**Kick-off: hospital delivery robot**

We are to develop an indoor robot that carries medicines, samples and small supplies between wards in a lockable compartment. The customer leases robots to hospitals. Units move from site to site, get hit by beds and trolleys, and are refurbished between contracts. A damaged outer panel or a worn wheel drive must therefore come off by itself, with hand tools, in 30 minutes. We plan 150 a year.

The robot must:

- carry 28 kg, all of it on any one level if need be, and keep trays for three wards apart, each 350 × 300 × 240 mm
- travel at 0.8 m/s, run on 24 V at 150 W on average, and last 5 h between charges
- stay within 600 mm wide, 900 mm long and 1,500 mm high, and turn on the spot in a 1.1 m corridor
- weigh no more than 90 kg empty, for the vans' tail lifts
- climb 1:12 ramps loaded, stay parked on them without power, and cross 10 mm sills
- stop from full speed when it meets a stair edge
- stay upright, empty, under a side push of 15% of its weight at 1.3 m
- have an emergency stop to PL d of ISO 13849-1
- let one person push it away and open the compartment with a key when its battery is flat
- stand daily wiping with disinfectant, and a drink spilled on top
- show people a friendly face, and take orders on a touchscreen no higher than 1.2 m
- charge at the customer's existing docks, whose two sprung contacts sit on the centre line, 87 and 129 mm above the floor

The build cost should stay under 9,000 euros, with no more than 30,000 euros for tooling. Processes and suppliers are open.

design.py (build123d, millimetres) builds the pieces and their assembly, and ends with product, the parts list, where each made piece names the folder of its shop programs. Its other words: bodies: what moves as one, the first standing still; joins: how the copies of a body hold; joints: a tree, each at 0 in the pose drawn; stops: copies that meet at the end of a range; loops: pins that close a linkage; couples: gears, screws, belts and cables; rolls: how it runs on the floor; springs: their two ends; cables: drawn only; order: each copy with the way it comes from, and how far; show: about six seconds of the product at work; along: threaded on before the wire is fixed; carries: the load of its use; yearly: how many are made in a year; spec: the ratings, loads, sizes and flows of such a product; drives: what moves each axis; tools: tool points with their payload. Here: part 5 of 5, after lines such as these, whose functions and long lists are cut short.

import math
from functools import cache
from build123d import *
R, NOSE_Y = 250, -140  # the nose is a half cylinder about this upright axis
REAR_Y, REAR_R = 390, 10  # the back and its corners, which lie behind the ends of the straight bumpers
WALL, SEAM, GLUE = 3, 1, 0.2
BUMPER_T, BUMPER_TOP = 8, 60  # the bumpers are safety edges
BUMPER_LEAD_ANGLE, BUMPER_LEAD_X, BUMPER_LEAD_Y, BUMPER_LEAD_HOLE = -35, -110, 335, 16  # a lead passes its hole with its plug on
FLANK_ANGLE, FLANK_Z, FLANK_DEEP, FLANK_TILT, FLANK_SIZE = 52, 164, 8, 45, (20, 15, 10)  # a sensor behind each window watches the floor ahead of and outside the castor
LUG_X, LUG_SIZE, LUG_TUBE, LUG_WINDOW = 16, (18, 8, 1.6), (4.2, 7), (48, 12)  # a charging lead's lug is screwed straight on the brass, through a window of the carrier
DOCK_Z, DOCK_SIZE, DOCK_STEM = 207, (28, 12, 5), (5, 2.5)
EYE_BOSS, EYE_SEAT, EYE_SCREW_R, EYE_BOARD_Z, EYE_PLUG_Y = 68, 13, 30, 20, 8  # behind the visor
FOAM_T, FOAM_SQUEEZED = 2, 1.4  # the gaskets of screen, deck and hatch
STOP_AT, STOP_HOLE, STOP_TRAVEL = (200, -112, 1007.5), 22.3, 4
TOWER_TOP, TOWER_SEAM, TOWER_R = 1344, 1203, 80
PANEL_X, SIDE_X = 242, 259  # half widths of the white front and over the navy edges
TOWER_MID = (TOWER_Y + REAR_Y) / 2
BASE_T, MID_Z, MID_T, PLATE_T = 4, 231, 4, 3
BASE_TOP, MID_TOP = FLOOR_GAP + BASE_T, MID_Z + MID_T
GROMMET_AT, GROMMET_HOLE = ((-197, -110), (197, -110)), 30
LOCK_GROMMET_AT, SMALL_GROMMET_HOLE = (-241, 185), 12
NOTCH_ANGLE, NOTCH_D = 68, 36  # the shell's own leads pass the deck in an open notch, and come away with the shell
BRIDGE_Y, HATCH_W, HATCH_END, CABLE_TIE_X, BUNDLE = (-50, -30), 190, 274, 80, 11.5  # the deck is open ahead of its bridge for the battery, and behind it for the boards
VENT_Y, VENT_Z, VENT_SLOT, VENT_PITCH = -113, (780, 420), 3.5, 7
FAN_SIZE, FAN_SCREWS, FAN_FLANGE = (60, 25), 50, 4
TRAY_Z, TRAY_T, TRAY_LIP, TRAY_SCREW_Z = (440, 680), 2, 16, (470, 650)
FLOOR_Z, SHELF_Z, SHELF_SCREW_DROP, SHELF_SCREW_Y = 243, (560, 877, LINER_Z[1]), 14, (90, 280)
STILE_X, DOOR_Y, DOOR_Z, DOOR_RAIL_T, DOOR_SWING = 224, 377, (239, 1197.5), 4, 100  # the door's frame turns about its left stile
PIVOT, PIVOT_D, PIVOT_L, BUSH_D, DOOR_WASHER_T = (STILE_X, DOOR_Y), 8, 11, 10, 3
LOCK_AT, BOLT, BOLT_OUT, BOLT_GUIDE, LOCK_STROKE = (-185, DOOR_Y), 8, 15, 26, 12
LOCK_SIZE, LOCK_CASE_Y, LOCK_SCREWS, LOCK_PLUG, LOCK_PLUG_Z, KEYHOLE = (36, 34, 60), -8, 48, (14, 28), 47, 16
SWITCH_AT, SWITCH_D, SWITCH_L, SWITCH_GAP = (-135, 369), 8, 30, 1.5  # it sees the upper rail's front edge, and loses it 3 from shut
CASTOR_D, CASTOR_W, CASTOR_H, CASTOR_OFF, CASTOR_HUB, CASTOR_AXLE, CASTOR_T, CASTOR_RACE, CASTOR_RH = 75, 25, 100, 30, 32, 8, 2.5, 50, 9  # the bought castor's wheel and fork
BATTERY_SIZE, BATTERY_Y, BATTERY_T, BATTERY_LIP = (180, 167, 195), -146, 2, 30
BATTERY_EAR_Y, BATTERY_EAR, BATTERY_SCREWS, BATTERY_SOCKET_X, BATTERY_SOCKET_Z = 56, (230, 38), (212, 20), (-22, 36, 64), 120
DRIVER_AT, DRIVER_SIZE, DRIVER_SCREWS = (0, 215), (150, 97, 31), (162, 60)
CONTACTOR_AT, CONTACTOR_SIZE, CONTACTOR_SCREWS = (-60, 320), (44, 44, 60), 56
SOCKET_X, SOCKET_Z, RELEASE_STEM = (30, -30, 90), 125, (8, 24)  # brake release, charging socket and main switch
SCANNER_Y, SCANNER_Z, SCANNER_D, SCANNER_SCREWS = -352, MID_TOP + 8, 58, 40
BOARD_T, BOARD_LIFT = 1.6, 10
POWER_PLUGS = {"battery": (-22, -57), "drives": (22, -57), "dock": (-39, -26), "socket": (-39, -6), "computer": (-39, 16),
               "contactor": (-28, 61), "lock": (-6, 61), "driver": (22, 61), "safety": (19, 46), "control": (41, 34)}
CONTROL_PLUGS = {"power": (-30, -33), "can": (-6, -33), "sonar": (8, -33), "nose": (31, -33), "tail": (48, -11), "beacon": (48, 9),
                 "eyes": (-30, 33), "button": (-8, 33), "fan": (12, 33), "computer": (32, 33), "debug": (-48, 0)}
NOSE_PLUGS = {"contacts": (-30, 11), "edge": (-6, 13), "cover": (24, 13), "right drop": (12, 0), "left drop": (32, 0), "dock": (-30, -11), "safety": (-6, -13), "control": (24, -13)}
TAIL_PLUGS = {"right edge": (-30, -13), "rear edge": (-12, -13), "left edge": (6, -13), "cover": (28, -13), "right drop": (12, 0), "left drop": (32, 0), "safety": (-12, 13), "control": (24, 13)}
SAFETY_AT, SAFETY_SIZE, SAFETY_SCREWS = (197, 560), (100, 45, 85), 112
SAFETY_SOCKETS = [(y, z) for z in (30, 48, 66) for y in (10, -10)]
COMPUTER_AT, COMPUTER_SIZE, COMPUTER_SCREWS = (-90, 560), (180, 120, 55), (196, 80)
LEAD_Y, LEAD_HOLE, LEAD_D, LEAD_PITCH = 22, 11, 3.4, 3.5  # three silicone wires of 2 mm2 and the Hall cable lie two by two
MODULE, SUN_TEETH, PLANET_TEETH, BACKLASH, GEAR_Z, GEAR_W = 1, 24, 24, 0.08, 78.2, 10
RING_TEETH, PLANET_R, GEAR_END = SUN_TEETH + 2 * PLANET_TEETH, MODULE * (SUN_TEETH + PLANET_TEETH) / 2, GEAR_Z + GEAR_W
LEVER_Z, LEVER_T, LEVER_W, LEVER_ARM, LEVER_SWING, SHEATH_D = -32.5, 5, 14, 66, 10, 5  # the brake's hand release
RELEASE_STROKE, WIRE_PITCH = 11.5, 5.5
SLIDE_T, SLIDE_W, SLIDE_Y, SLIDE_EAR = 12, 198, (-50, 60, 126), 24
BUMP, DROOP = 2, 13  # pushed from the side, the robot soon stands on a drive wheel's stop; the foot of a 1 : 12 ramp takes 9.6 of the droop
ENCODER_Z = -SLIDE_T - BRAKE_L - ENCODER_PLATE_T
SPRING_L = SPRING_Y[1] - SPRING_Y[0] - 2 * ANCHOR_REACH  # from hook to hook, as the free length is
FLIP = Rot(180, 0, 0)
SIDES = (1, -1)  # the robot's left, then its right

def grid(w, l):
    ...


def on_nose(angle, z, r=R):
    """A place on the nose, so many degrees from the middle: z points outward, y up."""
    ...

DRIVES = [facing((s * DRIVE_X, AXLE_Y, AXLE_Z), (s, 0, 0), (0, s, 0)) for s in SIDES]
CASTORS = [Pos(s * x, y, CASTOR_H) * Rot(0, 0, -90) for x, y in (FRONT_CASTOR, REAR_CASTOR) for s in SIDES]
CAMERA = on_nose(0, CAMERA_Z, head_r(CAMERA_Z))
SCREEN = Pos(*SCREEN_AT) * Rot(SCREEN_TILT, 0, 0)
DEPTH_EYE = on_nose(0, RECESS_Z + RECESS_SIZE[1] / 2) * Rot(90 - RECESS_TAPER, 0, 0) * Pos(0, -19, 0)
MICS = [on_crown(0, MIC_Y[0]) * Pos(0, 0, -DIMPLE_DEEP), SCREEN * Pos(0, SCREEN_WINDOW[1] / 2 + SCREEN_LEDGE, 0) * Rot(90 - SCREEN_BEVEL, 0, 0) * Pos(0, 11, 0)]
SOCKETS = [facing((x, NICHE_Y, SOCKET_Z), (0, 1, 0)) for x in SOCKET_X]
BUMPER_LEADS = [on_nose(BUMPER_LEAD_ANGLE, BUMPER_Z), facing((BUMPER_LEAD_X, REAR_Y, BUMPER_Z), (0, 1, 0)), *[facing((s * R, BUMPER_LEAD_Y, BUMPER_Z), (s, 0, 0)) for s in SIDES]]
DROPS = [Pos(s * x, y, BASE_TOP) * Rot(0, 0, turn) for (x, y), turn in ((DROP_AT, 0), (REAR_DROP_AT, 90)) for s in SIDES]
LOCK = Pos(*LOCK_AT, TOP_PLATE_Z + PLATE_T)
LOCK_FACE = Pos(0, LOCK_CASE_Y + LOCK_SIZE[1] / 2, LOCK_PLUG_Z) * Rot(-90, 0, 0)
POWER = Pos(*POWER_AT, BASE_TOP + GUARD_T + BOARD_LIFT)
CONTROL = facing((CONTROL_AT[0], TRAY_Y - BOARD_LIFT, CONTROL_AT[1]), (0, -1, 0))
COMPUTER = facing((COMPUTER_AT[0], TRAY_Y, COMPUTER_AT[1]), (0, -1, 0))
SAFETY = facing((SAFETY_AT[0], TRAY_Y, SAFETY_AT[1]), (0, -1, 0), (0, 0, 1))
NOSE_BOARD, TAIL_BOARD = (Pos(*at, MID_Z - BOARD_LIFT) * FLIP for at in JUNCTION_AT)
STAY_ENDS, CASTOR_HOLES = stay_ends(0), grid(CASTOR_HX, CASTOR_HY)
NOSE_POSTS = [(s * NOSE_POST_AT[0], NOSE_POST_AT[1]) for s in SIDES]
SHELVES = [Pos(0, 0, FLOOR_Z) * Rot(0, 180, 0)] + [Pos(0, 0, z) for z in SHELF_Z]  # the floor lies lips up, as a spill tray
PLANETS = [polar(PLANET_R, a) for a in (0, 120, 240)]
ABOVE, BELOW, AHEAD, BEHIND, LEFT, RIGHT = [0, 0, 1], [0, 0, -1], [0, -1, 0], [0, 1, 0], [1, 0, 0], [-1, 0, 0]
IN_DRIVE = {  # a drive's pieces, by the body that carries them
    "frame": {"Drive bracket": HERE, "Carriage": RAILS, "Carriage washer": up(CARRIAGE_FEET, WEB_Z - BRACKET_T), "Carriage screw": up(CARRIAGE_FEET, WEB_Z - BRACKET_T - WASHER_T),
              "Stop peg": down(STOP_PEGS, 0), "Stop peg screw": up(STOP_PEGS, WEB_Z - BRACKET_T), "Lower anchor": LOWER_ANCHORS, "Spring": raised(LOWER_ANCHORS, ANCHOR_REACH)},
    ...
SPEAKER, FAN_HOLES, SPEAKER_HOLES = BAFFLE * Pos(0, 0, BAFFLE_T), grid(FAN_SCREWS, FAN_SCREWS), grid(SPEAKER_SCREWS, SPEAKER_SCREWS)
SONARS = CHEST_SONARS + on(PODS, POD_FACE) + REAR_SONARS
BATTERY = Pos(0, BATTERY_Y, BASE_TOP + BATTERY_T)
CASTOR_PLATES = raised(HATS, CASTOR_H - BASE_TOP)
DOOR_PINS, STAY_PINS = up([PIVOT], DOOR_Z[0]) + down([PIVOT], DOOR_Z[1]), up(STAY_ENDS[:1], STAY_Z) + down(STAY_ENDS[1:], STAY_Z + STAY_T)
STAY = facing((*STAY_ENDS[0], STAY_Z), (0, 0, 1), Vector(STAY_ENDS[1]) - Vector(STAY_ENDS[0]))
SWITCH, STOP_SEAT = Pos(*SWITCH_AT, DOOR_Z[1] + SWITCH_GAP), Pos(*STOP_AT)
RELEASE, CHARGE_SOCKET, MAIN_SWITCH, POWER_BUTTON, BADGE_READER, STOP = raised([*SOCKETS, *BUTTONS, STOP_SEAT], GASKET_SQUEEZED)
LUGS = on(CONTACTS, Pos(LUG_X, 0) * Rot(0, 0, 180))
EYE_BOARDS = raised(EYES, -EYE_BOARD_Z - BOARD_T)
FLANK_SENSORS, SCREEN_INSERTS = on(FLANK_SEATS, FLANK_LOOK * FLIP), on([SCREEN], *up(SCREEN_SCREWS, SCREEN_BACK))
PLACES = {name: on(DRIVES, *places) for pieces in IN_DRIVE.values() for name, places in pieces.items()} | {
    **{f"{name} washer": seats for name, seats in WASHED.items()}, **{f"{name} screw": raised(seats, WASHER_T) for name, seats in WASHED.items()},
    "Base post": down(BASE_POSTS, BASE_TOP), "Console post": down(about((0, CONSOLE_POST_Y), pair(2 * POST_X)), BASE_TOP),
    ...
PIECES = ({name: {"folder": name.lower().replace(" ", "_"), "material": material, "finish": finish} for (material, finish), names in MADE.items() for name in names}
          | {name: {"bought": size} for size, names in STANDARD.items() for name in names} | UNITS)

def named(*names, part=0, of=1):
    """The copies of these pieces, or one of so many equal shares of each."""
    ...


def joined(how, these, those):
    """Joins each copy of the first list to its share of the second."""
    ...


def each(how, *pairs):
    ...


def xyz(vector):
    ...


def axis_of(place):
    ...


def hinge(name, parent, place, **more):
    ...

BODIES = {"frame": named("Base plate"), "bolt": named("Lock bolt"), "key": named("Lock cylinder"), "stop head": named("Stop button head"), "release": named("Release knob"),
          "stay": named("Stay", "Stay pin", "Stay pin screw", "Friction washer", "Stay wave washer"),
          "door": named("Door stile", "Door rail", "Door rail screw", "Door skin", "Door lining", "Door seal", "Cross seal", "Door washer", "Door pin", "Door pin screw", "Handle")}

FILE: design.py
JOINTS = [{"name": "bolt", "type": "slide", "on": "frame", "moves": "bolt", "at": xyz(LOCK.position), "axis": [0, 0, 1], "range": [0, LOCK_STROKE]},
          hinge("door", "frame", Pos(*PIVOT, MID_TOP) * FLIP, range=[0, DOOR_SWING], after={"bolt": LOCK_STROKE}, holds_by=["Friction washer-3", "Top plate-1"]),
          hinge("key", "frame", LOCK * LOCK_FACE, range=[0, 90], holds_by=["Lock cylinder-1", "Lock body-1"]),
          {"name": "release", "type": "slide", "on": "frame", "moves": "release", "at": xyz(SOCKETS[0].position), "axis": BEHIND, "range": [0, RELEASE_STROKE],
           "holds_by": ["Release knob-1", "Release control-1"]},
          hinge("stay", "door", STAY),  # the door and the slot turn it through 137 degrees
          {"name": "stop head", "type": "slide", "on": "frame", "moves": "stop head", "at": xyz(STOP.position), "axis": [0, 0, -1], "range": [0, STOP_TRAVEL],
           "holds_by": ["Stop button head-1", "Stop button body-1"]}]
LOOPS = [{"between": ["frame", "stay"], "type": "slot", "at": xyz(STAY_PINS[1].position), "axis": [0, 0, 1], "along": [1, 0, 0]}]

STOPS = [{"joint": "door", "at": 0, "between": ["Door rail-2", "Tower post-4"]}, {"joint": "door", "at": DOOR_SWING, "between": ["Stay pin-2", "Top plate-1"]}]
COUPLES, SPRINGS, WHEELS, MOTORS = [], [], [], []
for k, (side, drive) in enumerate(zip(("left", "right"), DRIVES)):
    slide, wheel, rotor, lever = (f"{side} {body}" for body in ("slide", "wheel", "rotor", "lever"))
    axle = Pos(drive.position) * Rot(0, 90, 0)
    BODIES |= {f"{side} {body}": named(*IN_DRIVE[body], part=k, of=2) for body in ("slide", "wheel", "rotor", "lever")}
    # The floor holds the slide against its two springs
    JOINTS += [{"name": slide, "type": "slide", "on": "frame", "moves": slide, "at": xyz(drive.position), "axis": [0, 0, 1], "range": [-DROOP, BUMP], "holds_by": "load"},
               hinge(wheel, slide, axle), hinge(rotor, slide, axle), hinge(lever, slide, drive * Pos(0, 0, LEVER_Z) * Rot(0, -90, 0), range=[0, LEVER_SWING])]
    COUPLES.append({"follows": lever, "drive": "release", "ratio": round(LEVER_SWING / RELEASE_STROKE, 4), "cable": True})
    STOPS += [{"joint": slide, "at": at, "between": [f"Slide plate-{k + 1}", f"Stop peg-{2 * k + 1}"]} for at in (-DROOP, BUMP)]
    for n, at in enumerate(PLANETS, 3 * k + 1):
        BODIES[f"planet {n}"] = [f"Planet-{n}", f"Planet bush-{n}"]
        JOINTS.append(hinge(f"planet {n}", slide, Pos((drive * Pos(*at, GEAR_Z)).position) * Rot(0, 90, 0)))
        COUPLES.append({"follows": f"planet {n}", "drive": wheel, "ratio": RING_TEETH / PLANET_TEETH, "between": [f"Planet-{n}", f"Ring gear-{k + 1}"]})
    COUPLES.append({"follows": rotor, "drive": f"planet {n}", "ratio": -PLANET_TEETH / SUN_TEETH, "between": [f"Rotor shaft-{k + 1}", f"Planet-{n}"]})
    for n in (2 * k, 2 * k + 1):
        foot = PLACES["Spring"][n]
        SPRINGS.append({"copy": f"Spring-{n + 1}", "from": ["frame", xyz(foot.position)], "to": [slide, xyz((foot * Pos(0, 0, SPRING_L)).position)]})
    WHEELS.append([wheel, f"Tyre-{k + 1}"])
    # 4.3 N m through 3 : 1 at 90 %; the driver's 30 A limit the peak; 570 degrees a second are 0.8 m/s even on a tyre pressed down to a radius of 81
    MOTORS.append({"joint": wheel, "by": [f"Motor stator-{k + 1}", f"Motor rotor-{k + 1}"], "rated": 11.6, "peak": 23, "speed": 570, "brake": True})
for n, castor in enumerate(CASTORS, 1):
    BODIES |= {f"swivel {n}": [f"Castor fork-{n}"], f"castor {n}": [f"Castor wheel-{n}"]}
    JOINTS += [hinge(f"swivel {n}", "frame", castor), hinge(f"castor {n}", f"swivel {n}", castor * Pos(-CASTOR_OFF, 0, CASTOR_D / 2 - CASTOR_H) * Rot(-90, 0, 0))]
    WHEELS.append([f"castor {n}", f"Castor wheel-{n}"])

PADS, SLEEVES = named("Cover pad"), named("Sonar sleeve")
JOINS = [
    *each("press", ("Planet pin", "Planet carrier"), ("Planet bush", "Planet"), ("Wheel bearing outer ring", "Wheel cover"), ("Stub bearing outer ring", "Wheel drum"),
          ("Computer nut", "Board tray"), ("Safety controller nut", "Board tray"), ("Control board standoff", "Board tray"), ("Rib nut", "Top plate"), ("Hatch nut", "Floor"), ("Sonar sleeve", "Sonar")),
    *joined("press", named("Shelf nut"), named("Floor", "Shelf", "Roof")), *joined("press", named("Cabinet nut"), named("Floor", "Roof")),
    *joined("press", named("Tower front nut"), named("Shelf", "Roof")[1:]),
    *each("press", ("Nose insert", "Contact carrier"), ("Head insert", "Cover block"), ("Screen insert", "Screen carrier"), ("Camera bracket insert", "Camera bracket")),  # knurled and set in hot
    *joined("press", named("Door bush"), named("Middle deck", "Top plate")), *each("tie", ("Cable tie", "Middle deck")),
    *joined("press", SLEEVES[:8], named("Front shell")), *joined("press", SLEEVES[8:12], named("Sonar pod")), *joined("press", SLEEVES[12:], named("Rear cover")),
    *each("glue", ("Motor stator", "Motor housing"), ("Motor windings", "Motor stator"), ("Motor Hall board", "Motor windings"),
          ("Wheel bearing inner ring", "Motor housing"), ("Motor rotor", "Rotor hub"), ("Tyre", "Wheel drum"), ("Door seal", "Door lining"), ("Cross seal", "Door lining"), ("Cover block", "Collar"), ("Head bulkhead", "Deck"),
          *[(bar, sheet) for bar in ("Door stile", "Door rail", "Handle") for sheet in ("Door lining", "Door skin")], ("Deck gasket", "Tower front"), ("Gutter", "Liner"), ("Side bumper", "Rear cover"),
          ("Cap rib", "Tower cap"), ("Battery pad", "Battery strap"), ("Hatch gasket", "Hatch lid"), ("Flank sensor", "Flank seat"), ("Slot wall", "Slot plate"), ("Rear skirt", "Rear band"), ("Rear band", "Rear cover"), ("Rear bumper", "Rear cover"),
          *[(name, "Front cover") for name in ("Front band", "Front bumper", "Left window", "Right window", "Sonar pod")],
          *[(name, "Front shell") for name in ("Left stripe", "Right stripe", "Dock receiver")],
          *[(name, "Head band") for name in ("Collar", "Head rim", "Visor carrier")], ("Deck", "Head rim"), ("Visor", "Visor carrier"), ("Screen carrier", "Deck"), ("Screen gasket", "Deck"), ("Microphone", "Deck")),
    *joined("glue", named("Flank seat"), named("Left window", "Right window")),
    *joined("glue", PADS[:8], named("Front cover", "Rear cover")), *joined("glue", PADS[8:], named("Left console side", "Right console side"))]

# ---- Order of assembly
def put(way, travel, *lots):
    """One step for each piece, or for each list of copies."""
    return [{"put": named(lot) if isinstance(lot, str) else lot, "from": way, "travel": travel} for lot in lots]


def along(lot, travel=25, sense=1):
    """Each copy comes along its own axis, as a screw does; those that lie alike share a step."""
    ways = {}
    for copy in named(lot) if isinstance(lot, str) else lot:
        name, number = copy.rsplit("-", 1)
        ways.setdefault(tuple(sense * v for v in axis_of(PLACES[name][int(number) - 1])), []).append(copy)
    return [{"put": lot, "from": list(way), "travel": travel} for way, lot in ways.items()]


def group(name, first, steps, way, travel):
    """A group that is built aside on its first piece, and then brought in."""
    return [{"group": name, "steps": [{"put": named(first) if isinstance(first, str) else first}, *steps]}, *put(way, travel, [f"@{name}"])]


def drive_steps(k, side, out, inward):
    def mine(*names):
        return named(*names, part=k, of=2)

    inner_bearing, outer_bearing = zip(mine("Rotor bearing inner ring"), mine("Rotor bearing outer ring"))
    rotor = [*put(inward, 20, list(outer_bearing)), *put(out, 170, mine("Rotor shaft")), *along(mine("Key"), 10),
             *group(f"{side} rotor hub", mine("Rotor hub"), put(inward, 50, mine("Motor rotor")), inward, 150), *put(inward, 100, list(inner_bearing), mine("Circlip"))]
    planets = [step for planet, bush in zip(mine("Planet"), mine("Planet bush")) for step in group(f"bushed {planet.lower()}", [planet], put(out, 15, [bush]), out, 30)]
    drum = [*put(inward, 100, mine("Stub bearing inner ring", "Stub bearing outer ring"), mine("Ring gear")), *along(mine("Ring gear screw")), *put(out, 90, mine("Tyre"))]
    cover = put(out, 20, mine("Wheel bearing inner ring", "Wheel bearing outer ring"))
    plate = [*put(inward, 20, mine("Rail")), *along(mine("Rail screw")), *put(ABOVE, 130, mine("Carriage")), *put(out, 20, mine("Spring peg")), *along(mine("Spring peg screw")),
             *along(mine("Upper anchor"), 15)]
    bracket = [*put(out, 20, mine("Stop peg")), *along(mine("Stop peg screw"))]
    return group(f"{side} drive", mine("Motor housing"), [
        *put(out, 70, mine("Motor stator", "Motor windings", "Motor Hall board"), mine("Rotor wave washer")), *group(f"{side} rotor set", mine("Planet carrier"), rotor, out, 160),
        *along(mine("Carrier screw")), *put(out, 30, mine("Planet pin")), *planets, *put(out, 30, mine("Carrier spacer"), mine("Stub axle"), mine("Stub wave washer")), *along(mine("Stub screw"), 30),
        *group(f"{side} drum", mine("Wheel drum"), drum, out, 110), *group(f"{side} wheel cover", mine("Wheel cover"), cover, inward, 100), *along(mine("Wheel cover screw")),
        *group(f"{side} plate", mine("Slide plate"), plate, inward, 110), *along(mine("Neck screw")), *put(inward, 20, mine("Lead clamp")), *along(mine("Lead clamp screw")),
        *along(mine("Brake key"), 10), *group(f"{side} bracket", mine("Drive bracket"), bracket, inward, 220), *along(mine("Carriage washer"), 5), *along(mine("Carriage screw")),
        *put(inward, 80, mine("Brake body", "Brake disc", "Brake lever"), mine("Encoder plate")), *along(mine("Brake screw"), 70),
        *put(inward, 30, mine("Encoder ring", "Encoder reader")), *along(mine("Encoder set screw"), 8), *along(mine("Reader screw")), *along(mine("Lower anchor"), 15),
        *put(AHEAD, 30, mine("Spring")[k:k + 1]), *put(BEHIND, 30, mine("Spring")[1 - k:2 - k])], ABOVE, 900)


def castor_steps(k):
    def mine(*names):
        return named(*names, part=k, of=len(CASTORS))

    screws = [{"put": [screw], "path": [[0, 0, -17], xyz((CASTOR_PLATES[k] * Pos(*at)).position - CASTOR_PLATES[k].position)]} for screw, at in zip(mine("Castor screw"), CASTOR_HOLES)]
    post = [*put(ABOVE, 20, [f"Nose post-{k + 1}"]), *along([f"Nose post screw-{k + 1}"])] if k < len(NOSE_POSTS) else []
    return group(f"castor on bracket {k + 1}", mine("Castor plate", "Castor fork", "Castor wheel"), [*screws, *put(ABOVE, 80, mine("Castor bracket")), *along(mine("Castor nut"), 15), *post], ABOVE, 900)


def washed(name, these=slice(None)):
    return [*along(named(f"{name} washer")[these], 5), *along(named(f"{name} screw")[these])]


SONAR_COPIES, GASKETS, NUTS, DOOR_RAILS = named("Sonar"), named("Panel gasket"), named("Panel nut"), named("Door rail")
DOOR_WASHERS, STAY_PIN_COPIES, STAY_SCREWS, FRICTION_WASHERS = named("Door washer"), named("Stay pin"), named("Stay pin screw"), named("Friction washer")
FRONT_COVER = [
    *put(BEHIND, 300, "Front band"), *put(AHEAD, 450, "Front bumper"), *along(PADS[:4], 10, -1), *along(named("Left window", "Right window"), 30), *along("Flank seat", 10, -1),
    *along("Flank sensor", 15), *along("Sonar pod"), *along(SLEEVES[8:12], 10), *along(SONAR_COPIES[4:6], 25, -1),
    *group("contacts", "Contact carrier", [*along("Nose insert", 10), *put(AHEAD, 15, "Charge contact"), *along("Contact screw"), *along("Lug", 10), *washed("Lug")], BEHIND, 60), *washed("Nose")]
REAR_COVER = [*put(ABOVE, 40, "Rear band"), *along(named("Rear bumper", "Side bumper")), *put(BEHIND, 20, "Rear skirt"), *along(PADS[4:8], 10, -1), *along(SLEEVES[12:], 10), *along(SONAR_COPIES[6:], 25, -1)]
NICHE = [*along(GASKETS[:3], 30), *along(named("Charge socket", "Release control", "Release knob", "Main switch"), 55), *along(NUTS[:3], 35, -1)]
FRONT_SHELL = [*along(named("Left stripe", "Right stripe")), *along(SLEEVES[:8], 10), *along(SONAR_COPIES[:4], 25, -1), *along("Dock receiver", 15)]
FACE = [*put(AHEAD, 30, "Visor"), *along("Eye diffuser", 20, -1), *along("Eye board", 20, -1), *along("Eye screw", 12), *along("Camera", 25, -1), *along("Camera screw", 12)]
DECK = [*group("screen frame", "Screen carrier", along("Screen insert", 10), [-v for v in axis_of(SCREEN)], 30), *along("Screen gasket", 30, -1), *along("Touch screen", 30, -1),
        *along("Screen clamp", 10, -1), *along("Screen screw"), *along("Microphone", 10), *along(GASKETS[3:], 10), *along(named("Power button", "Badge reader"), 35), *along(NUTS[3:], 35, -1),
        *put(ABOVE, 50, "Stop button gasket", named("Stop button body", "Stop button head")), *put(BELOW, 50, "Stop button nut")]
HEAD = [*put(BELOW, 20, "Collar"), *group("face", "Visor carrier", FACE, BEHIND, 400), *put(BELOW, 20, "Cover block"), *along("Head insert", 10),
        *put(ABOVE, 20, "Head rim"), *group("deck", "Deck", DECK, ABOVE, 80), *put(BELOW, 200, "Head bulkhead")]
UPPER_RAIL = [*put(ABOVE, 10, "Stay"), *put(BELOW, 10, FRICTION_WASHERS[:1]), *along(STAY_PIN_COPIES[:1], 10), *along(STAY_SCREWS[:1])]
DOOR = [*put(BEHIND, 30, "Door stile"), *group("upper rail", DOOR_RAILS[1:], UPPER_RAIL, ABOVE, 30), *put(BELOW, 10, DOOR_RAILS[:1]), *along("Door rail screw"),
        *put(BEHIND, 30, "Door skin", "Handle"), *put(AHEAD, 20, "Door seal", "Cross seal"), *put(ABOVE, 10, DOOR_WASHERS[1:], FRICTION_WASHERS[1:2])]
TRAY = [*along(named("Computer nut", "Safety controller nut"), 5), *along("Control board standoff", 15, -1), *put(AHEAD, 20, "Computer"), *along("Computer screw"), *put(AHEAD, 20, "Control board"), *along("Control board screw"),
        *put(AHEAD, 20, "Safety controller"), *along("Safety controller screw", 90)]
SHELF_NUTS, CABINET_NUTS, FRONT_NUTS = ([named(name, part=k, of=n) for k in range(n)] for name, n in (("Shelf nut", len(SHELVES)), ("Cabinet nut", 2), ("Tower front nut", 2)))
CABINET = [*group("floor", "Floor", along(SHELF_NUTS[0] + CABINET_NUTS[0] + named("Hatch nut"), 5), BELOW, 40),
           *[step for shelf, nuts in zip(named("Shelf"), (SHELF_NUTS[1], SHELF_NUTS[2] + FRONT_NUTS[0])) for step in group(shelf.lower(), [shelf], along(nuts, 5), ABOVE, 700)],
           *group("roof", "Roof", along(SHELF_NUTS[-1] + CABINET_NUTS[1] + FRONT_NUTS[1], 5), ABOVE, 40), *along("Shelf screw")]
DEPTH_CAMERA = [*along("Camera bracket insert", 10), *along("Depth camera", 15), *along("Depth camera screw")]
STANDOFFS, SLOT_PLATES, BUSHES = named("Slot standoff"), named("Slot plate"), named("Door bush")
SHELL_BLOCK_COPIES, SHELL_BLOCK_SCREWS = named("Shell block"), named("Shell block screw")
ORDER = [
    {"put": named("Base plate")}, *put(ABOVE, 20, "Base post", "Console post"), *along("Base post screw"),
    *[step for k in range(len(CASTORS)) for step in castor_steps(k)], *along("Castor bracket screw"),
    *drive_steps(0, "left", LEFT, RIGHT), *drive_steps(1, "right", RIGHT, LEFT), *along("Drive foot screw"),
    *put(ABOVE, 250, "Motor driver", "Contactor", "Drop sensor"), *along("Driver screw"), *along("Drop sensor screw"),
    *put(ABOVE, 250, "Splash guard"), *along("Power board standoff", 80), *put(ABOVE, 250, "Power board"), *along("Power board screw", 70),
    *put(ABOVE, 250, "Battery tray"), *along("Battery screw"), *put(ABOVE, 900, "Slot nut"),
    *group("tower frame", "Middle deck", [*put(ABOVE, 20, "Tower post"), *along("Tower foot screw"), *put(ABOVE, 20, "Grommet", "Small grommet", BUSHES[:1], SHELL_BLOCK_COPIES[:2]),
                                          *along(SHELL_BLOCK_SCREWS[:4]), *put(ABOVE, 1000, "Tower slot nut"),
                                          *along("Junction standoff", 10), *put(BELOW, 10, named("Nose board", "Tail board")), *along("Junction screw")], ABOVE, 700),
    *group("niche", "Service panel", NICHE, BEHIND, 60), *along("Service panel screw", 35),
    *along("Deck post screw"), *along("Drive top screw"), {"put": named("Cable tie"), "in_place": "tied"},
    *put(ABOVE, 250, "Battery"), *group("padded strap", "Battery strap", put(BELOW, 10, "Battery pad"), ABOVE, 30), *along("Strap screw"), *put(ABOVE, 20, "Levelling washer"),
    *group("scanner", "Scanner plate", [*put(ABOVE, 20, "Laser scanner"), *along("Scanner screw")], ABOVE, 30), *along("Levelling screw"),
    *put(ABOVE, 80, STANDOFFS[:2], SLOT_PLATES[:1], STANDOFFS[2:], "Slot wall", SLOT_PLATES[1:]), *along("Slot screw"),
    *group("electronics", "Board tray", TRAY, AHEAD, 60), *washed("Tray"), *group("cabinet", "Liner", CABINET, ABOVE, 1000), *along("Cabinet screw", 30), *put(ABOVE, 700, "Gutter"),
    {"group": "lid", "steps": [{"put": named("Hatch lid")}, *put(BELOW, 10, "Hatch gasket")]}, {"put": ["@lid"], "path": [[0, 0, 40], [0, 500, 0]]},
    *[{"put": [screw], "path": [[0, 0, 40], [0, 500, 0]]} for screw in named("Hatch screw")],
    *group("head ring", "Head plate", [*put(BELOW, 20, SHELL_BLOCK_COPIES[2:]), *along(SHELL_BLOCK_SCREWS[4:]), *group("depth camera", "Camera bracket", DEPTH_CAMERA, BELOW, 20),
                                       *along("Camera bracket screw")], ABOVE, 400), *along("Head plate screw"), *along("Tie screw"),
    *put(AHEAD, 20, "Tower front", "Deck gasket"), *along("Tower front screw"), *group("top", "Top plate", [*along("Rib nut", 5), *put(ABOVE, 10, BUSHES[1:])], ABOVE, 30), *along("Top plate screw"), *put(ABOVE, 10, DOOR_WASHERS[:1]),
    *group("door leaf", "Door lining", DOOR, BEHIND, 100), *along("Door pin", 15), *along("Door pin screw", 30),
    *put(ABOVE, 10, FRICTION_WASHERS[2:], "Stay wave washer"), *along(STAY_PIN_COPIES[1:], 10), *along(STAY_SCREWS[1:]),
    *put(ABOVE, 30, named("Lock body", "Lock bolt", "Lock cylinder"), "Door switch", "Door switch nut"), *along("Lock screw"),
    *group("cap", "Tower cap", put(BELOW, 150, "Cap rib"), ABOVE, 100), *washed("Rib"),
    {"group": "head", "steps": [{"put": named("Head band")}, *HEAD]}, {"put": ["@head"], "path": [[0, -FOAM_T, 0], [0, 0, 500]]}, *along("Head screw"),
    *group("front of the base", "Front cover", FRONT_COVER, AHEAD, 500), *group("rear of the base", "Rear cover", REAR_COVER, BEHIND, 400), *washed("Cover", slice(8)),
    *group("shell", "Front shell", FRONT_SHELL, AHEAD, 300), *washed("Shell"),
    *group("side with fan", "Left console side", [*put(RIGHT, 20, "Fan", PADS[8:10]), *put(AHEAD, 15, named("Fan nut")[:2]), *put(BEHIND, 15, named("Fan nut")[2:]), *along("Fan screw")], LEFT, 40),
    *group("side with speaker", "Right console side", [*put(LEFT, 20, "Speaker baffle", "Speaker", PADS[10:]), *along("Speaker screw"), *along("Speaker nut", 8)], RIGHT, 60),
    *[step for k, way in enumerate((LEFT, RIGHT)) for step in put(way, 40, named("Side panel", part=k, of=2), named("Tower edge", part=k, of=2))],
    *washed("Cover", slice(8, None)), *washed("Side panel")]

# ---- Cables
# Rails: battery 24 V 40 Ah, 60 A peak, isolated at its BMS by the rear key switch -> power board. Drive rail 24 V, 30 A (60 A peak): 40 A MAXI fuse -> contactor -> motor driver.
#   Auxiliary 24 V, 6 A, 7.5 A fuse: computer (which gives the screen 12 V and its USB devices 5 V, and the scanner its supply), lock (0.33 A), safety controller, the driver's logic, control board.
#   The power button turns this rail on at the power board; the control board holds it on, and lets go once the computer has shut down.
#   5 V, 2 A and 3.3 V, 0.3 A are made on the control board: sonars, infrared sensors, eyes. Dock contacts and socket charge the pack at 6 A through a diode each and a 10 A fuse;
#   the control board measures both ahead of their diodes, and reads charge and current from the BMS.
# Each wheel's three phases (15 A, 30 A peak: a 2 mm2 wire each), Hall sensors, brake (24 V 0.62 A) with its release switch, and encoder (5 V): the motor driver. Control board, safety controller, driver and BMS: CAN.
# The safety controller reads the stop button's two closed contacts as two channels with test pulses, the contactor's mirror contact, and the socket's third pole, which the charger's plug grounds.
#   Its output A feeds the contactor's coil and one safe-torque-off input. Output B feeds the other one, the brakes' supply, and 47 ohms that charge the driver for 0.5 s before A closes.
#   The stop button opens both. They close again only at a press of the power button's second contact, and not with a welded contactor or with channels that differ.
#   The front edge or the three rear edges in series, pressed or cut, drop both of the driver's direction enables, so that a turn stops too. Both come back 2 s after the edge is free;
#   until then a press of the power button gives back only the one that leads away, and the robot can back off what it has hit.
# The rear knob opens both brakes by Bowden cables, without power. The robot drives only while the release switches, the door switch and the lock's bolt switch all report shut.
# Lock, bolt switch and door switch: power board, by one cable. The lock's own driver has 24 V and ground all the time: it draws the bolt while the control board pulls its input low, and throws it when that is let go.
# Fan, eyes, power button, the sonars' RS-485 bus, and an input for each drop sensor, flank sensor and the dock receiver: control board.
# Control board (RS-232), scanner, both cameras, screen, speaker and badge reader: computer. Microphones: the screen's own computer.
# Each cover is wired on the bench and plugs in with slack to stand 150 off: the shell at the control board, the front cover at the nose board, the rear cover at the tail board.
# Battery, drive, precharge, phase and dock leads are single wires; every other cable holds all its cores. The plugs, and the 2 A fuse in the precharge wire, are left out
def stations(corners):
    """Bodies, points and the ways between them. A corner is a point or a place on the frame, or a body's name with one of these."""
    bodies = [c[0] if isinstance(c, list) else "frame" for c in corners]
    points = [c.position if isinstance(c, Location) else Vector(c) for c in (c[1] if isinstance(c, list) else c for c in corners)]
    return bodies, points, [(b - a).normalized() for a, b in zip(points, points[1:])]


def cable(d, finish, *corners, radius=None):
    """A cable through these corners, each rounded at three diameters or at the radius given."""
    bodies, points, ways = stations(corners)
    through = [[bodies[0], xyz(points[0]), xyz(ways[0])]]
    for body, at, before, after in zip(bodies[1:], points[1:], ways, ways[1:]):
        reach = max((radius or 3.05 * d) * math.tan(math.radians(before.get_angle(after)) / 2), d)
        through += [[body, xyz(at - before * reach), xyz(before)], [body, xyz(at + after * reach), xyz(after)]]
    return {"d": d, "finish": finish, "through": through + [[bodies[-1], xyz(points[-1]), xyz(ways[-1])]]}


def beside(aside, corners):
    """The corners of a wire that keeps its place in a bundle, starting so far aside of these."""
    bodies, points, ways = stations(corners)
    shifted = []
    for body, at, before, after in zip(bodies, points, [ways[0], *ways], [*ways, ways[-1]]):
        aside -= before * aside.dot(after) / (1 + before.dot(after))
        shifted.append([body, at + aside])
        aside -= after * aside.dot(after)
    return shifted


def lead(place, x, y, start, end):
    """A straight run out of a socket."""
    return [place * Pos(x, y, start), place * Pos(x, y, end)]


def power(plug, height, pole=0):
    return lead(POWER * Pos(0, pole), *POWER_PLUGS[plug], BOARD_T, height - POWER.position.Z)


def control(plug, pole=0):
    return lead(CONTROL * Pos(pole, 0), *CONTROL_PLUGS[plug], BOARD_T, 36)


def nose(plug, height, pole=0):
    return lead(NOSE_BOARD * Pos(pole, 0), *NOSE_PLUGS[plug], BOARD_T, NOSE_BOARD.position.Z - height)


def tail(plug, height):
    return lead(TAIL_BOARD, *TAIL_PLUGS[plug], BOARD_T, TAIL_BOARD.position.Z - height)


def safety(k, side, reach=30):
    """A socket on the safety controller's upper (1) or lower end."""
    return [SAFETY * Pos(side * (SAFETY_SIZE[0] / 2 + out), *SAFETY_SOCKETS[k]) for out in (reach, 2)]


def port(k, side, reach=40):
    """A socket on the computer's upper (1) or lower edge."""
    return [COMPUTER * Pos(20 * (k - 3.5), side * (COMPUTER_SIZE[1] / 2 + out), 22) for out in (reach, 2)]


def driver(k, height, pole=0):
    """Down to a socket of the motor driver, counted from its middle."""
    x, y, z = DRIVER_AT[0] + 16 * k + pole, DRIVER_AT[1] - DRIVER_SIZE[1] / 2 - 3, BASE_TOP + 16
    return [(x, y - 26, height), (x, y - 26, z), (x, y, z)]


def lane(side, row, tier, x):
    """Under the deck's bridge, clear of the battery's way out: two rows in two tiers."""
    return [(side * at, sum(BRIDGE_Y) / 2 - 1.5 + 2.75 * row, MID_Z - 3 - 5.5 * tier) for at in (45, x)]


def riser(side, dx, dy):
    """Up through a grommet: the computer's power on the robot's right, all else on its left."""
    return [(side * GROMMET_AT[1][0] + dx, GROMMET_AT[1][1] + dy, z) for z in (MID_Z - 26, TRAY_Z[0] - 20)]


def sonar(k, end):
    return lead(SONARS[k], 15 * end, 0, -16, -42)


def past_the_deck(angle, high, low):
    """Along the shell's wall, round the end of the scanner's slot, down through the deck's notch and back."""
    way = (36, 53, angle)
    return [on_nose(a, z, R - WALL - 6) for angles, z in ((way, high), (way[::-1], low)) for a in angles]


DUCT_Z, RED, DARK, GREY = MID_Z - 9, "red rubber", "black rubber", "grey rubber"
TERMINALS = [lead(Pos(*CONTACTOR_AT, BASE_TOP), s * 11, 0, CONTACTOR_SIZE[2] + 6, high) for s, high in zip(SIDES, (141, 116))]
CABLES = [
    *[cable(6, finish, *power("battery", BATTERY.position.Z + BATTERY_SOCKET_Z + pole, pole), BATTERY * Pos(BATTERY_SOCKET_X[0], BATTERY_SIZE[1] / 2 + 8, BATTERY_SOCKET_Z + pole))
      for finish, pole in ((RED, 3.6), (DARK, -3.6))],
    cable(6, RED, *power("drives", 175, 3.6), (-22, 40, 175), (-22, 250, 175), (TERMINALS[0][0].position.X, 290, 175), *TERMINALS[0][::-1]),
    cable(6, RED, *TERMINALS[1], (-71, 250, 150), *driver(-4, 125, -3.2)),
    cable(6, DARK, *power("drives", 188, -3.6), (-32, 20, 188), (-32, 105, 188), *driver(-4, 160, 3.2)),
    cable(4, DARK, *power("contactor", 132), (CONTACTOR_AT[0], 260, 118), *[(CONTACTOR_AT[0], CONTACTOR_AT[1] - CONTACTOR_SIZE[1] / 2 - out, 80) for out in (25, 0)]),
    cable(2, RED, *beside(Vector(-8, 0, 0), power("contactor", 128)), *[TERMINALS[1][0] * Pos(0, -out, -3) for out in (50, 12)]),
    cable(4, GREY, *power("driver", 114), *driver(0, 114)),
    cable(6, RED, *lead(CHARGE_SOCKET, 0, 0, -26, -100), (-12, 110, 124), *power("socket", 122)[::-1]),
    cable(4, GREY, *driver(4, 205, 3.2)[::-1], *[BATTERY * Pos(BATTERY_SOCKET_X[2], BATTERY_SIZE[1] / 2 + out, z) for out, z in ((90, 169), (40, BATTERY_SOCKET_Z), (8, BATTERY_SOCKET_Z))]),
    cable(3, DARK, *lead(MAIN_SWITCH, 0, 0, -26, -60), (33, 250, 190), (33, 10, 190), *[BATTERY * Pos(BATTERY_SOCKET_X[1], BATTERY_SIZE[1] / 2 + out, BATTERY_SOCKET_Z) for out in (40, 8)]),
    *[cable(4, finish, *nose("dock", 192 - 5 * tier, pole), (-165, -200, 200 - 5 * tier), *lane(-1, -1, tier, 176)[::-1], *power("dock", DUCT_Z - 10, pole)[::-1])
      for tier, pole, finish in ((0, 2.5, RED), (1, -2.5, DARK))],
    cable(5, RED, *power("computer", DUCT_Z), *lane(-1, 1, 0, 192), *riser(-1, 5, 3), *port(0, -1)),
    cable(4, DARK, *power("control", DUCT_Z), *lane(1, -1, 0, 188), *riser(1, -6.5, 0), (78, -126, 470), *control("power")[::-1]),
    cable(5, RED, *power("safety", DUCT_Z - 10), *lane(1, -1, 1, 197), *riser(1, 0, 0), *safety(0, -1)),
    cable(4, GREY, *safety(1, -1)[::-1], *riser(1, 3.2, 5.6)[::-1], *lane(1, 1, 1, 203)[::-1], (52, 100, DUCT_Z - 6), *driver(4, 190, -3.2)),
    cable(4, GREY, *control("can"), (110, -146, 480), *safety(4, -1)),
    cable(4, RED, *lead(STOP, 0, 0, -40, -90), *safety(1, 1)),
    cable(3, DARK, *lead(POWER_BUTTON, 4, 0, -26, -70), *safety(4, 1)),
    cable(5, GREY, *control("nose"), (141, -126, 470), *riser(1, -3.2, -5.6)[::-1], (120, -230, 190), *nose("control", 190)[::-1]),
    cable(4, DARK, *safety(2, -1)[::-1], *riser(1, 3.2, -5.6)[::-1], (130, -230, 180), (40, -305, 180), *nose("safety", 180)[::-1]),
    cable(4, GREY, *control("tail"), (158, -126, 470), *riser(1, -3.2, 5.6)[::-1], (194, 0, 198), (194, 240, 198), *tail("control", 195)[::-1]),
    cable(4, DARK, *safety(3, -1)[::-1], *riser(1, 6.5, 0)[::-1], (205, 0, 198), (205, 230, 188), *tail("safety", 188)[::-1]),
    *[cable(2.5, GREY, *nose(f"{side} drop", 80), *lead(DROPS[k], 0, 0, 32, 14)) for k, side in enumerate(("left", "right"))],
    cable(2.5, GREY, *tail("left drop", 178), (160, 255, 178), (180, 255, 122), *lead(DROPS[2], 0, 0, 88, 14)),
    cable(2.5, GREY, *tail("right drop", 200), (130, 285, 200), (-150, 280, 200), (-180, 255, 122), *lead(DROPS[3], 0, 0, 88, 14)),
    cable(3.5, DARK, *power("lock", 210), (-60, LOCK_GROMMET_AT[1], 210), *[(*LOCK_GROMMET_AT, z) for z in (210, 1275)], (LOCK_AT[0], 260, 1275), *[LOCK * Pos(0, LOCK_CASE_Y - LOCK_SIZE[1] / 2 - out, 28) for out in (35, 0)]),
    cable(3, DARK, *lead(SWITCH, 0, 0, SWITCH_L, 52), LOCK * Pos(LOCK_SIZE[0] / 2, LOCK_CASE_Y, 45)),
    cable(4, GREY, *[(15, SCANNER_Y + out, SCANNER_Z + 12) for out in (30, 100)], (-150, -245, SCANNER_Z + 12), (-150, -170, TRAY_Z[0] - 20), *port(1, -1)),
    cable(3, GREY, *control("computer"), (120, -146, 640), *port(7, 1, 60)),
    cable(2.5, DARK, *lead(SPEAKER, 0, 0, 33, 50), *port(0, 1)),
    cable(3, GREY, *lead(BADGE_READER, 0, 0, -26, -70), *port(1, 1, 150)),
    cable(4, GREY, *[DEPTH_EYE * Pos(-x, 0, -12) for x in (43, 75)], (-100, -200, 760), *port(3, 1, 70)),
    cable(3, GREY, *lead(CAMERA, 0, 0, -24.5, -60), (-80, -200, 900), *port(4, 1, 180)),
    cable(5, GREY, *[SCREEN * Pos(-40, y, -16) for y in (55, 95)], *port(5, 1, 260)),
    cable(2.5, DARK, *lead(MICS[0], 0, 0, -5, -23), SCREEN * Pos(0, -15, -16)),
    cable(2.5, DARK, *lead(MICS[1], 0, 0, -5, -28), SCREEN * Pos(0, 55, -18)),
    cable(3, DARK, *lead(POWER_BUTTON, -4, 0, -26, -70), (102, -126, 800), *control("button")[::-1]),
    cable(2.5, DARK, *[(R - WALL - 2, VENT_Y, VENT_Z[0] - drop) for drop in (FAN_SIZE[0] / 2, 70)], (122, -126, 660), *control("fan")[::-1]),
    cable(3, DARK, *lead(EYE_BOARDS[0], 0, EYE_PLUG_Y, 0, -45), (80, -126, 830), *control("eyes")[::-1]),
    cable(3, DARK, *lead(EYE_BOARDS[0], 0, -EYE_PLUG_Y, 0, -28), *lead(EYE_BOARDS[1], 0, EYE_PLUG_Y, -28, 0)),
    # The shell's loom
    cable(3, GREY, *control("sonar"), (110, -190, 527), (100, -200, 400), (40, -270, 400), (10, -325, 690), *sonar(0, 1)[::-1]),
    cable(3, GREY, *sonar(0, -1), *sonar(1, 1)[::-1]),
    cable(3, GREY, *sonar(1, -1), *past_the_deck(NOTCH_ANGLE - 1, 350, 220), *sonar(2, 1)[::-1]),
    cable(3, GREY, *sonar(2, -1), (50, -358, 219), (-50, -358, 219), *sonar(3, 1)[::-1]),
    cable(2.5, GREY, *control("beacon"), (140, -200, 570), (130, -200, 350), (100, -260, 350), (100, -290, 440), *past_the_deck(NOTCH_ANGLE + 1, 360, 213), on_nose(22, 210, 222),
          *lead(PLACES["Dock receiver"][0], 0, DOCK_STEM[1], -30, -10)),
    # The front cover's loom
    *[cable(4, finish, *[lug * Pos(x, 0, z) for x, z in ((14, 2.1), (30, 2.1), (34, 32), (wide, 60))], (LUG_X - wide, -318, high), *nose("contacts", high, pole)[::-1])
      for lug, finish, wide, high, pole in zip(LUGS, (RED, DARK), (100, 120), (172, 180), (2.5, -2.5))],
    cable(4, DARK, *lead(BUMPER_LEADS[0], 0, 0, 0, -25), (-125, -325, 192), (-50, -350, 192), *nose("edge", 192)[::-1]),
    cable(3, GREY, *nose("cover", 90), (65, -322, 90), (65, -318, 128), *sonar(4, -1)[::-1]),
    cable(3, GREY, *sonar(4, 1), *sonar(5, 1)[::-1]),
    *[cable(2.5, GREY, *nose("cover", 112, 6 * s), (130 * s, -280, 115), (135 * s, -265, 190), *lead(sensor, 0, 0, 36, FLANK_SIZE[2])) for s, sensor in zip(SIDES, FLANK_SENSORS)],
    # The rear cover's loom
    cable(4, DARK, *lead(BUMPER_LEADS[1], 0, 0, 0, -25), (BUMPER_LEAD_X, 374, 182), (60, 374, 182), *tail("rear edge", 182)[::-1]),
    cable(4, DARK, *lead(BUMPER_LEADS[2], 0, 0, 0, -18), (232, BUMPER_LEAD_Y, 170), (180, 370, 180), *tail("left edge", 180)[::-1]),
    cable(4, DARK, *lead(BUMPER_LEADS[3], 0, 0, 0, -18), (-232, BUMPER_LEAD_Y, 192), (-100, 376, 192), (50, 376, 192), *tail("right edge", 192)[::-1]),
    cable(3, GREY, *tail("cover", 168), (180, 265, 185), (180, 280, 145), *sonar(6, -1)[::-1]),
    cable(3, GREY, *sonar(6, 1), *sonar(7, 1)[::-1]),

    cable(3, GREY, *sonar(7, -1), *[(x, y, 172) for x, y in ((130, 350), (60, 367), (-60, 367), (-130, 350))], *sonar(8, 1)[::-1]),
    cable(3, GREY, *sonar(8, -1), *sonar(9, 1)[::-1])]
for k, (side, s, drive) in enumerate(zip(("left", "right"), SIDES, DRIVES)):
    def riding(*points, body="slide"):
        return [[f"{side} {body}", drive * Pos(*p)] for p in points]

    hub_z, bore_y, groove_z = 25.25, LEAD_Y - 1.5, LEAD_PITCH - SLIDE_T
    loom = [*riding((0, 44, hub_z), (0, bore_y, hub_z), (0, bore_y, groove_z), (0, 88, groove_z), (0, 88, -62)), *driver(3 * s, 140)]
    outlet = RELEASE * Pos(s * WIRE_PITCH / 2, 0)
    sheath = [*lead(outlet, 0, 0, -26, -160), *riding((0, LEVER_ARM, -122), (0, LEVER_ARM, ENCODER_Z))]
    CABLES += [*[cable(LEAD_D, finish, *beside(Vector(x, y, 0), loom)) for finish, (x, y) in zip((RED, DARK, DARK, GREY), grid(LEAD_PITCH, LEAD_PITCH))],
               cable(4, RED, *riding((34.4 * s, 16.1, -45), (66 * s, 30.8, -45), (66 * s, 30.8, -78)), *driver(2 * s, 116)),
               cable(4, GREY, *riding((0, 35.7, ENCODER_Z - 5), (0, 56, ENCODER_Z - 5), (0, 56, -110)), *driver(s, 118)),
               cable(SHEATH_D, DARK, *sheath, radius=40),
               cable(1.5, "steel", ["release", outlet * Pos(0, 0, -RELEASE_STEM[1])], *sheath[1:-1], *riding((0, LEVER_ARM, LEVER_Z), body="lever"), radius=40)]

product = {
    "name": "Hospital delivery robot",
    "yearly": 150,
    "pieces": PIECES,
    "bodies": BODIES,
    "joins": JOINS,
    "joints": JOINTS,
    "stops": STOPS,
    "loops": LOOPS,
    "couples": COUPLES,
    "springs": SPRINGS,
    "rolls": {"along": AHEAD, "wheels": WHEELS},
    "drives": MOTORS + [{"joint": "bolt", "by": ["Lock body-1", "Lock bolt-1"], "rated": 40, "peak": 40, "speed": 27, "brake": True}],
    "tools": [{"on": "Shelf-1", "at": [0, TOWER_MID, SHELF_Z[0]], "payload_kg": 28}],
    "carries": [{"on": named("Hatch lid", "Shelf"), "newtons": 275}],
    "cables": CABLES,
    "order": ORDER,
    "show": [{"light": True, "seconds": 0.3}, {"move": {"roll": 700}, "seconds": 2}, {"move": {"bolt": LOCK_STROKE}, "seconds": 0.5}, {"move": {"door": DOOR_SWING}, "seconds": 1.4},
             {"move": {"door": 0}, "seconds": 1.2}, {"move": {"bolt": 0}, "seconds": 0.5}, {"move": {"roll": 1100}, "seconds": 1.2}],
    "spec": {"size": [2 * SIDE_X, REAR_Y - NOSE_Y + R + 2 * BUMPER_T, TOWER_TOP], "grams": 83000, "volts": 24, "watts": 150, "run_hours": 5},
}
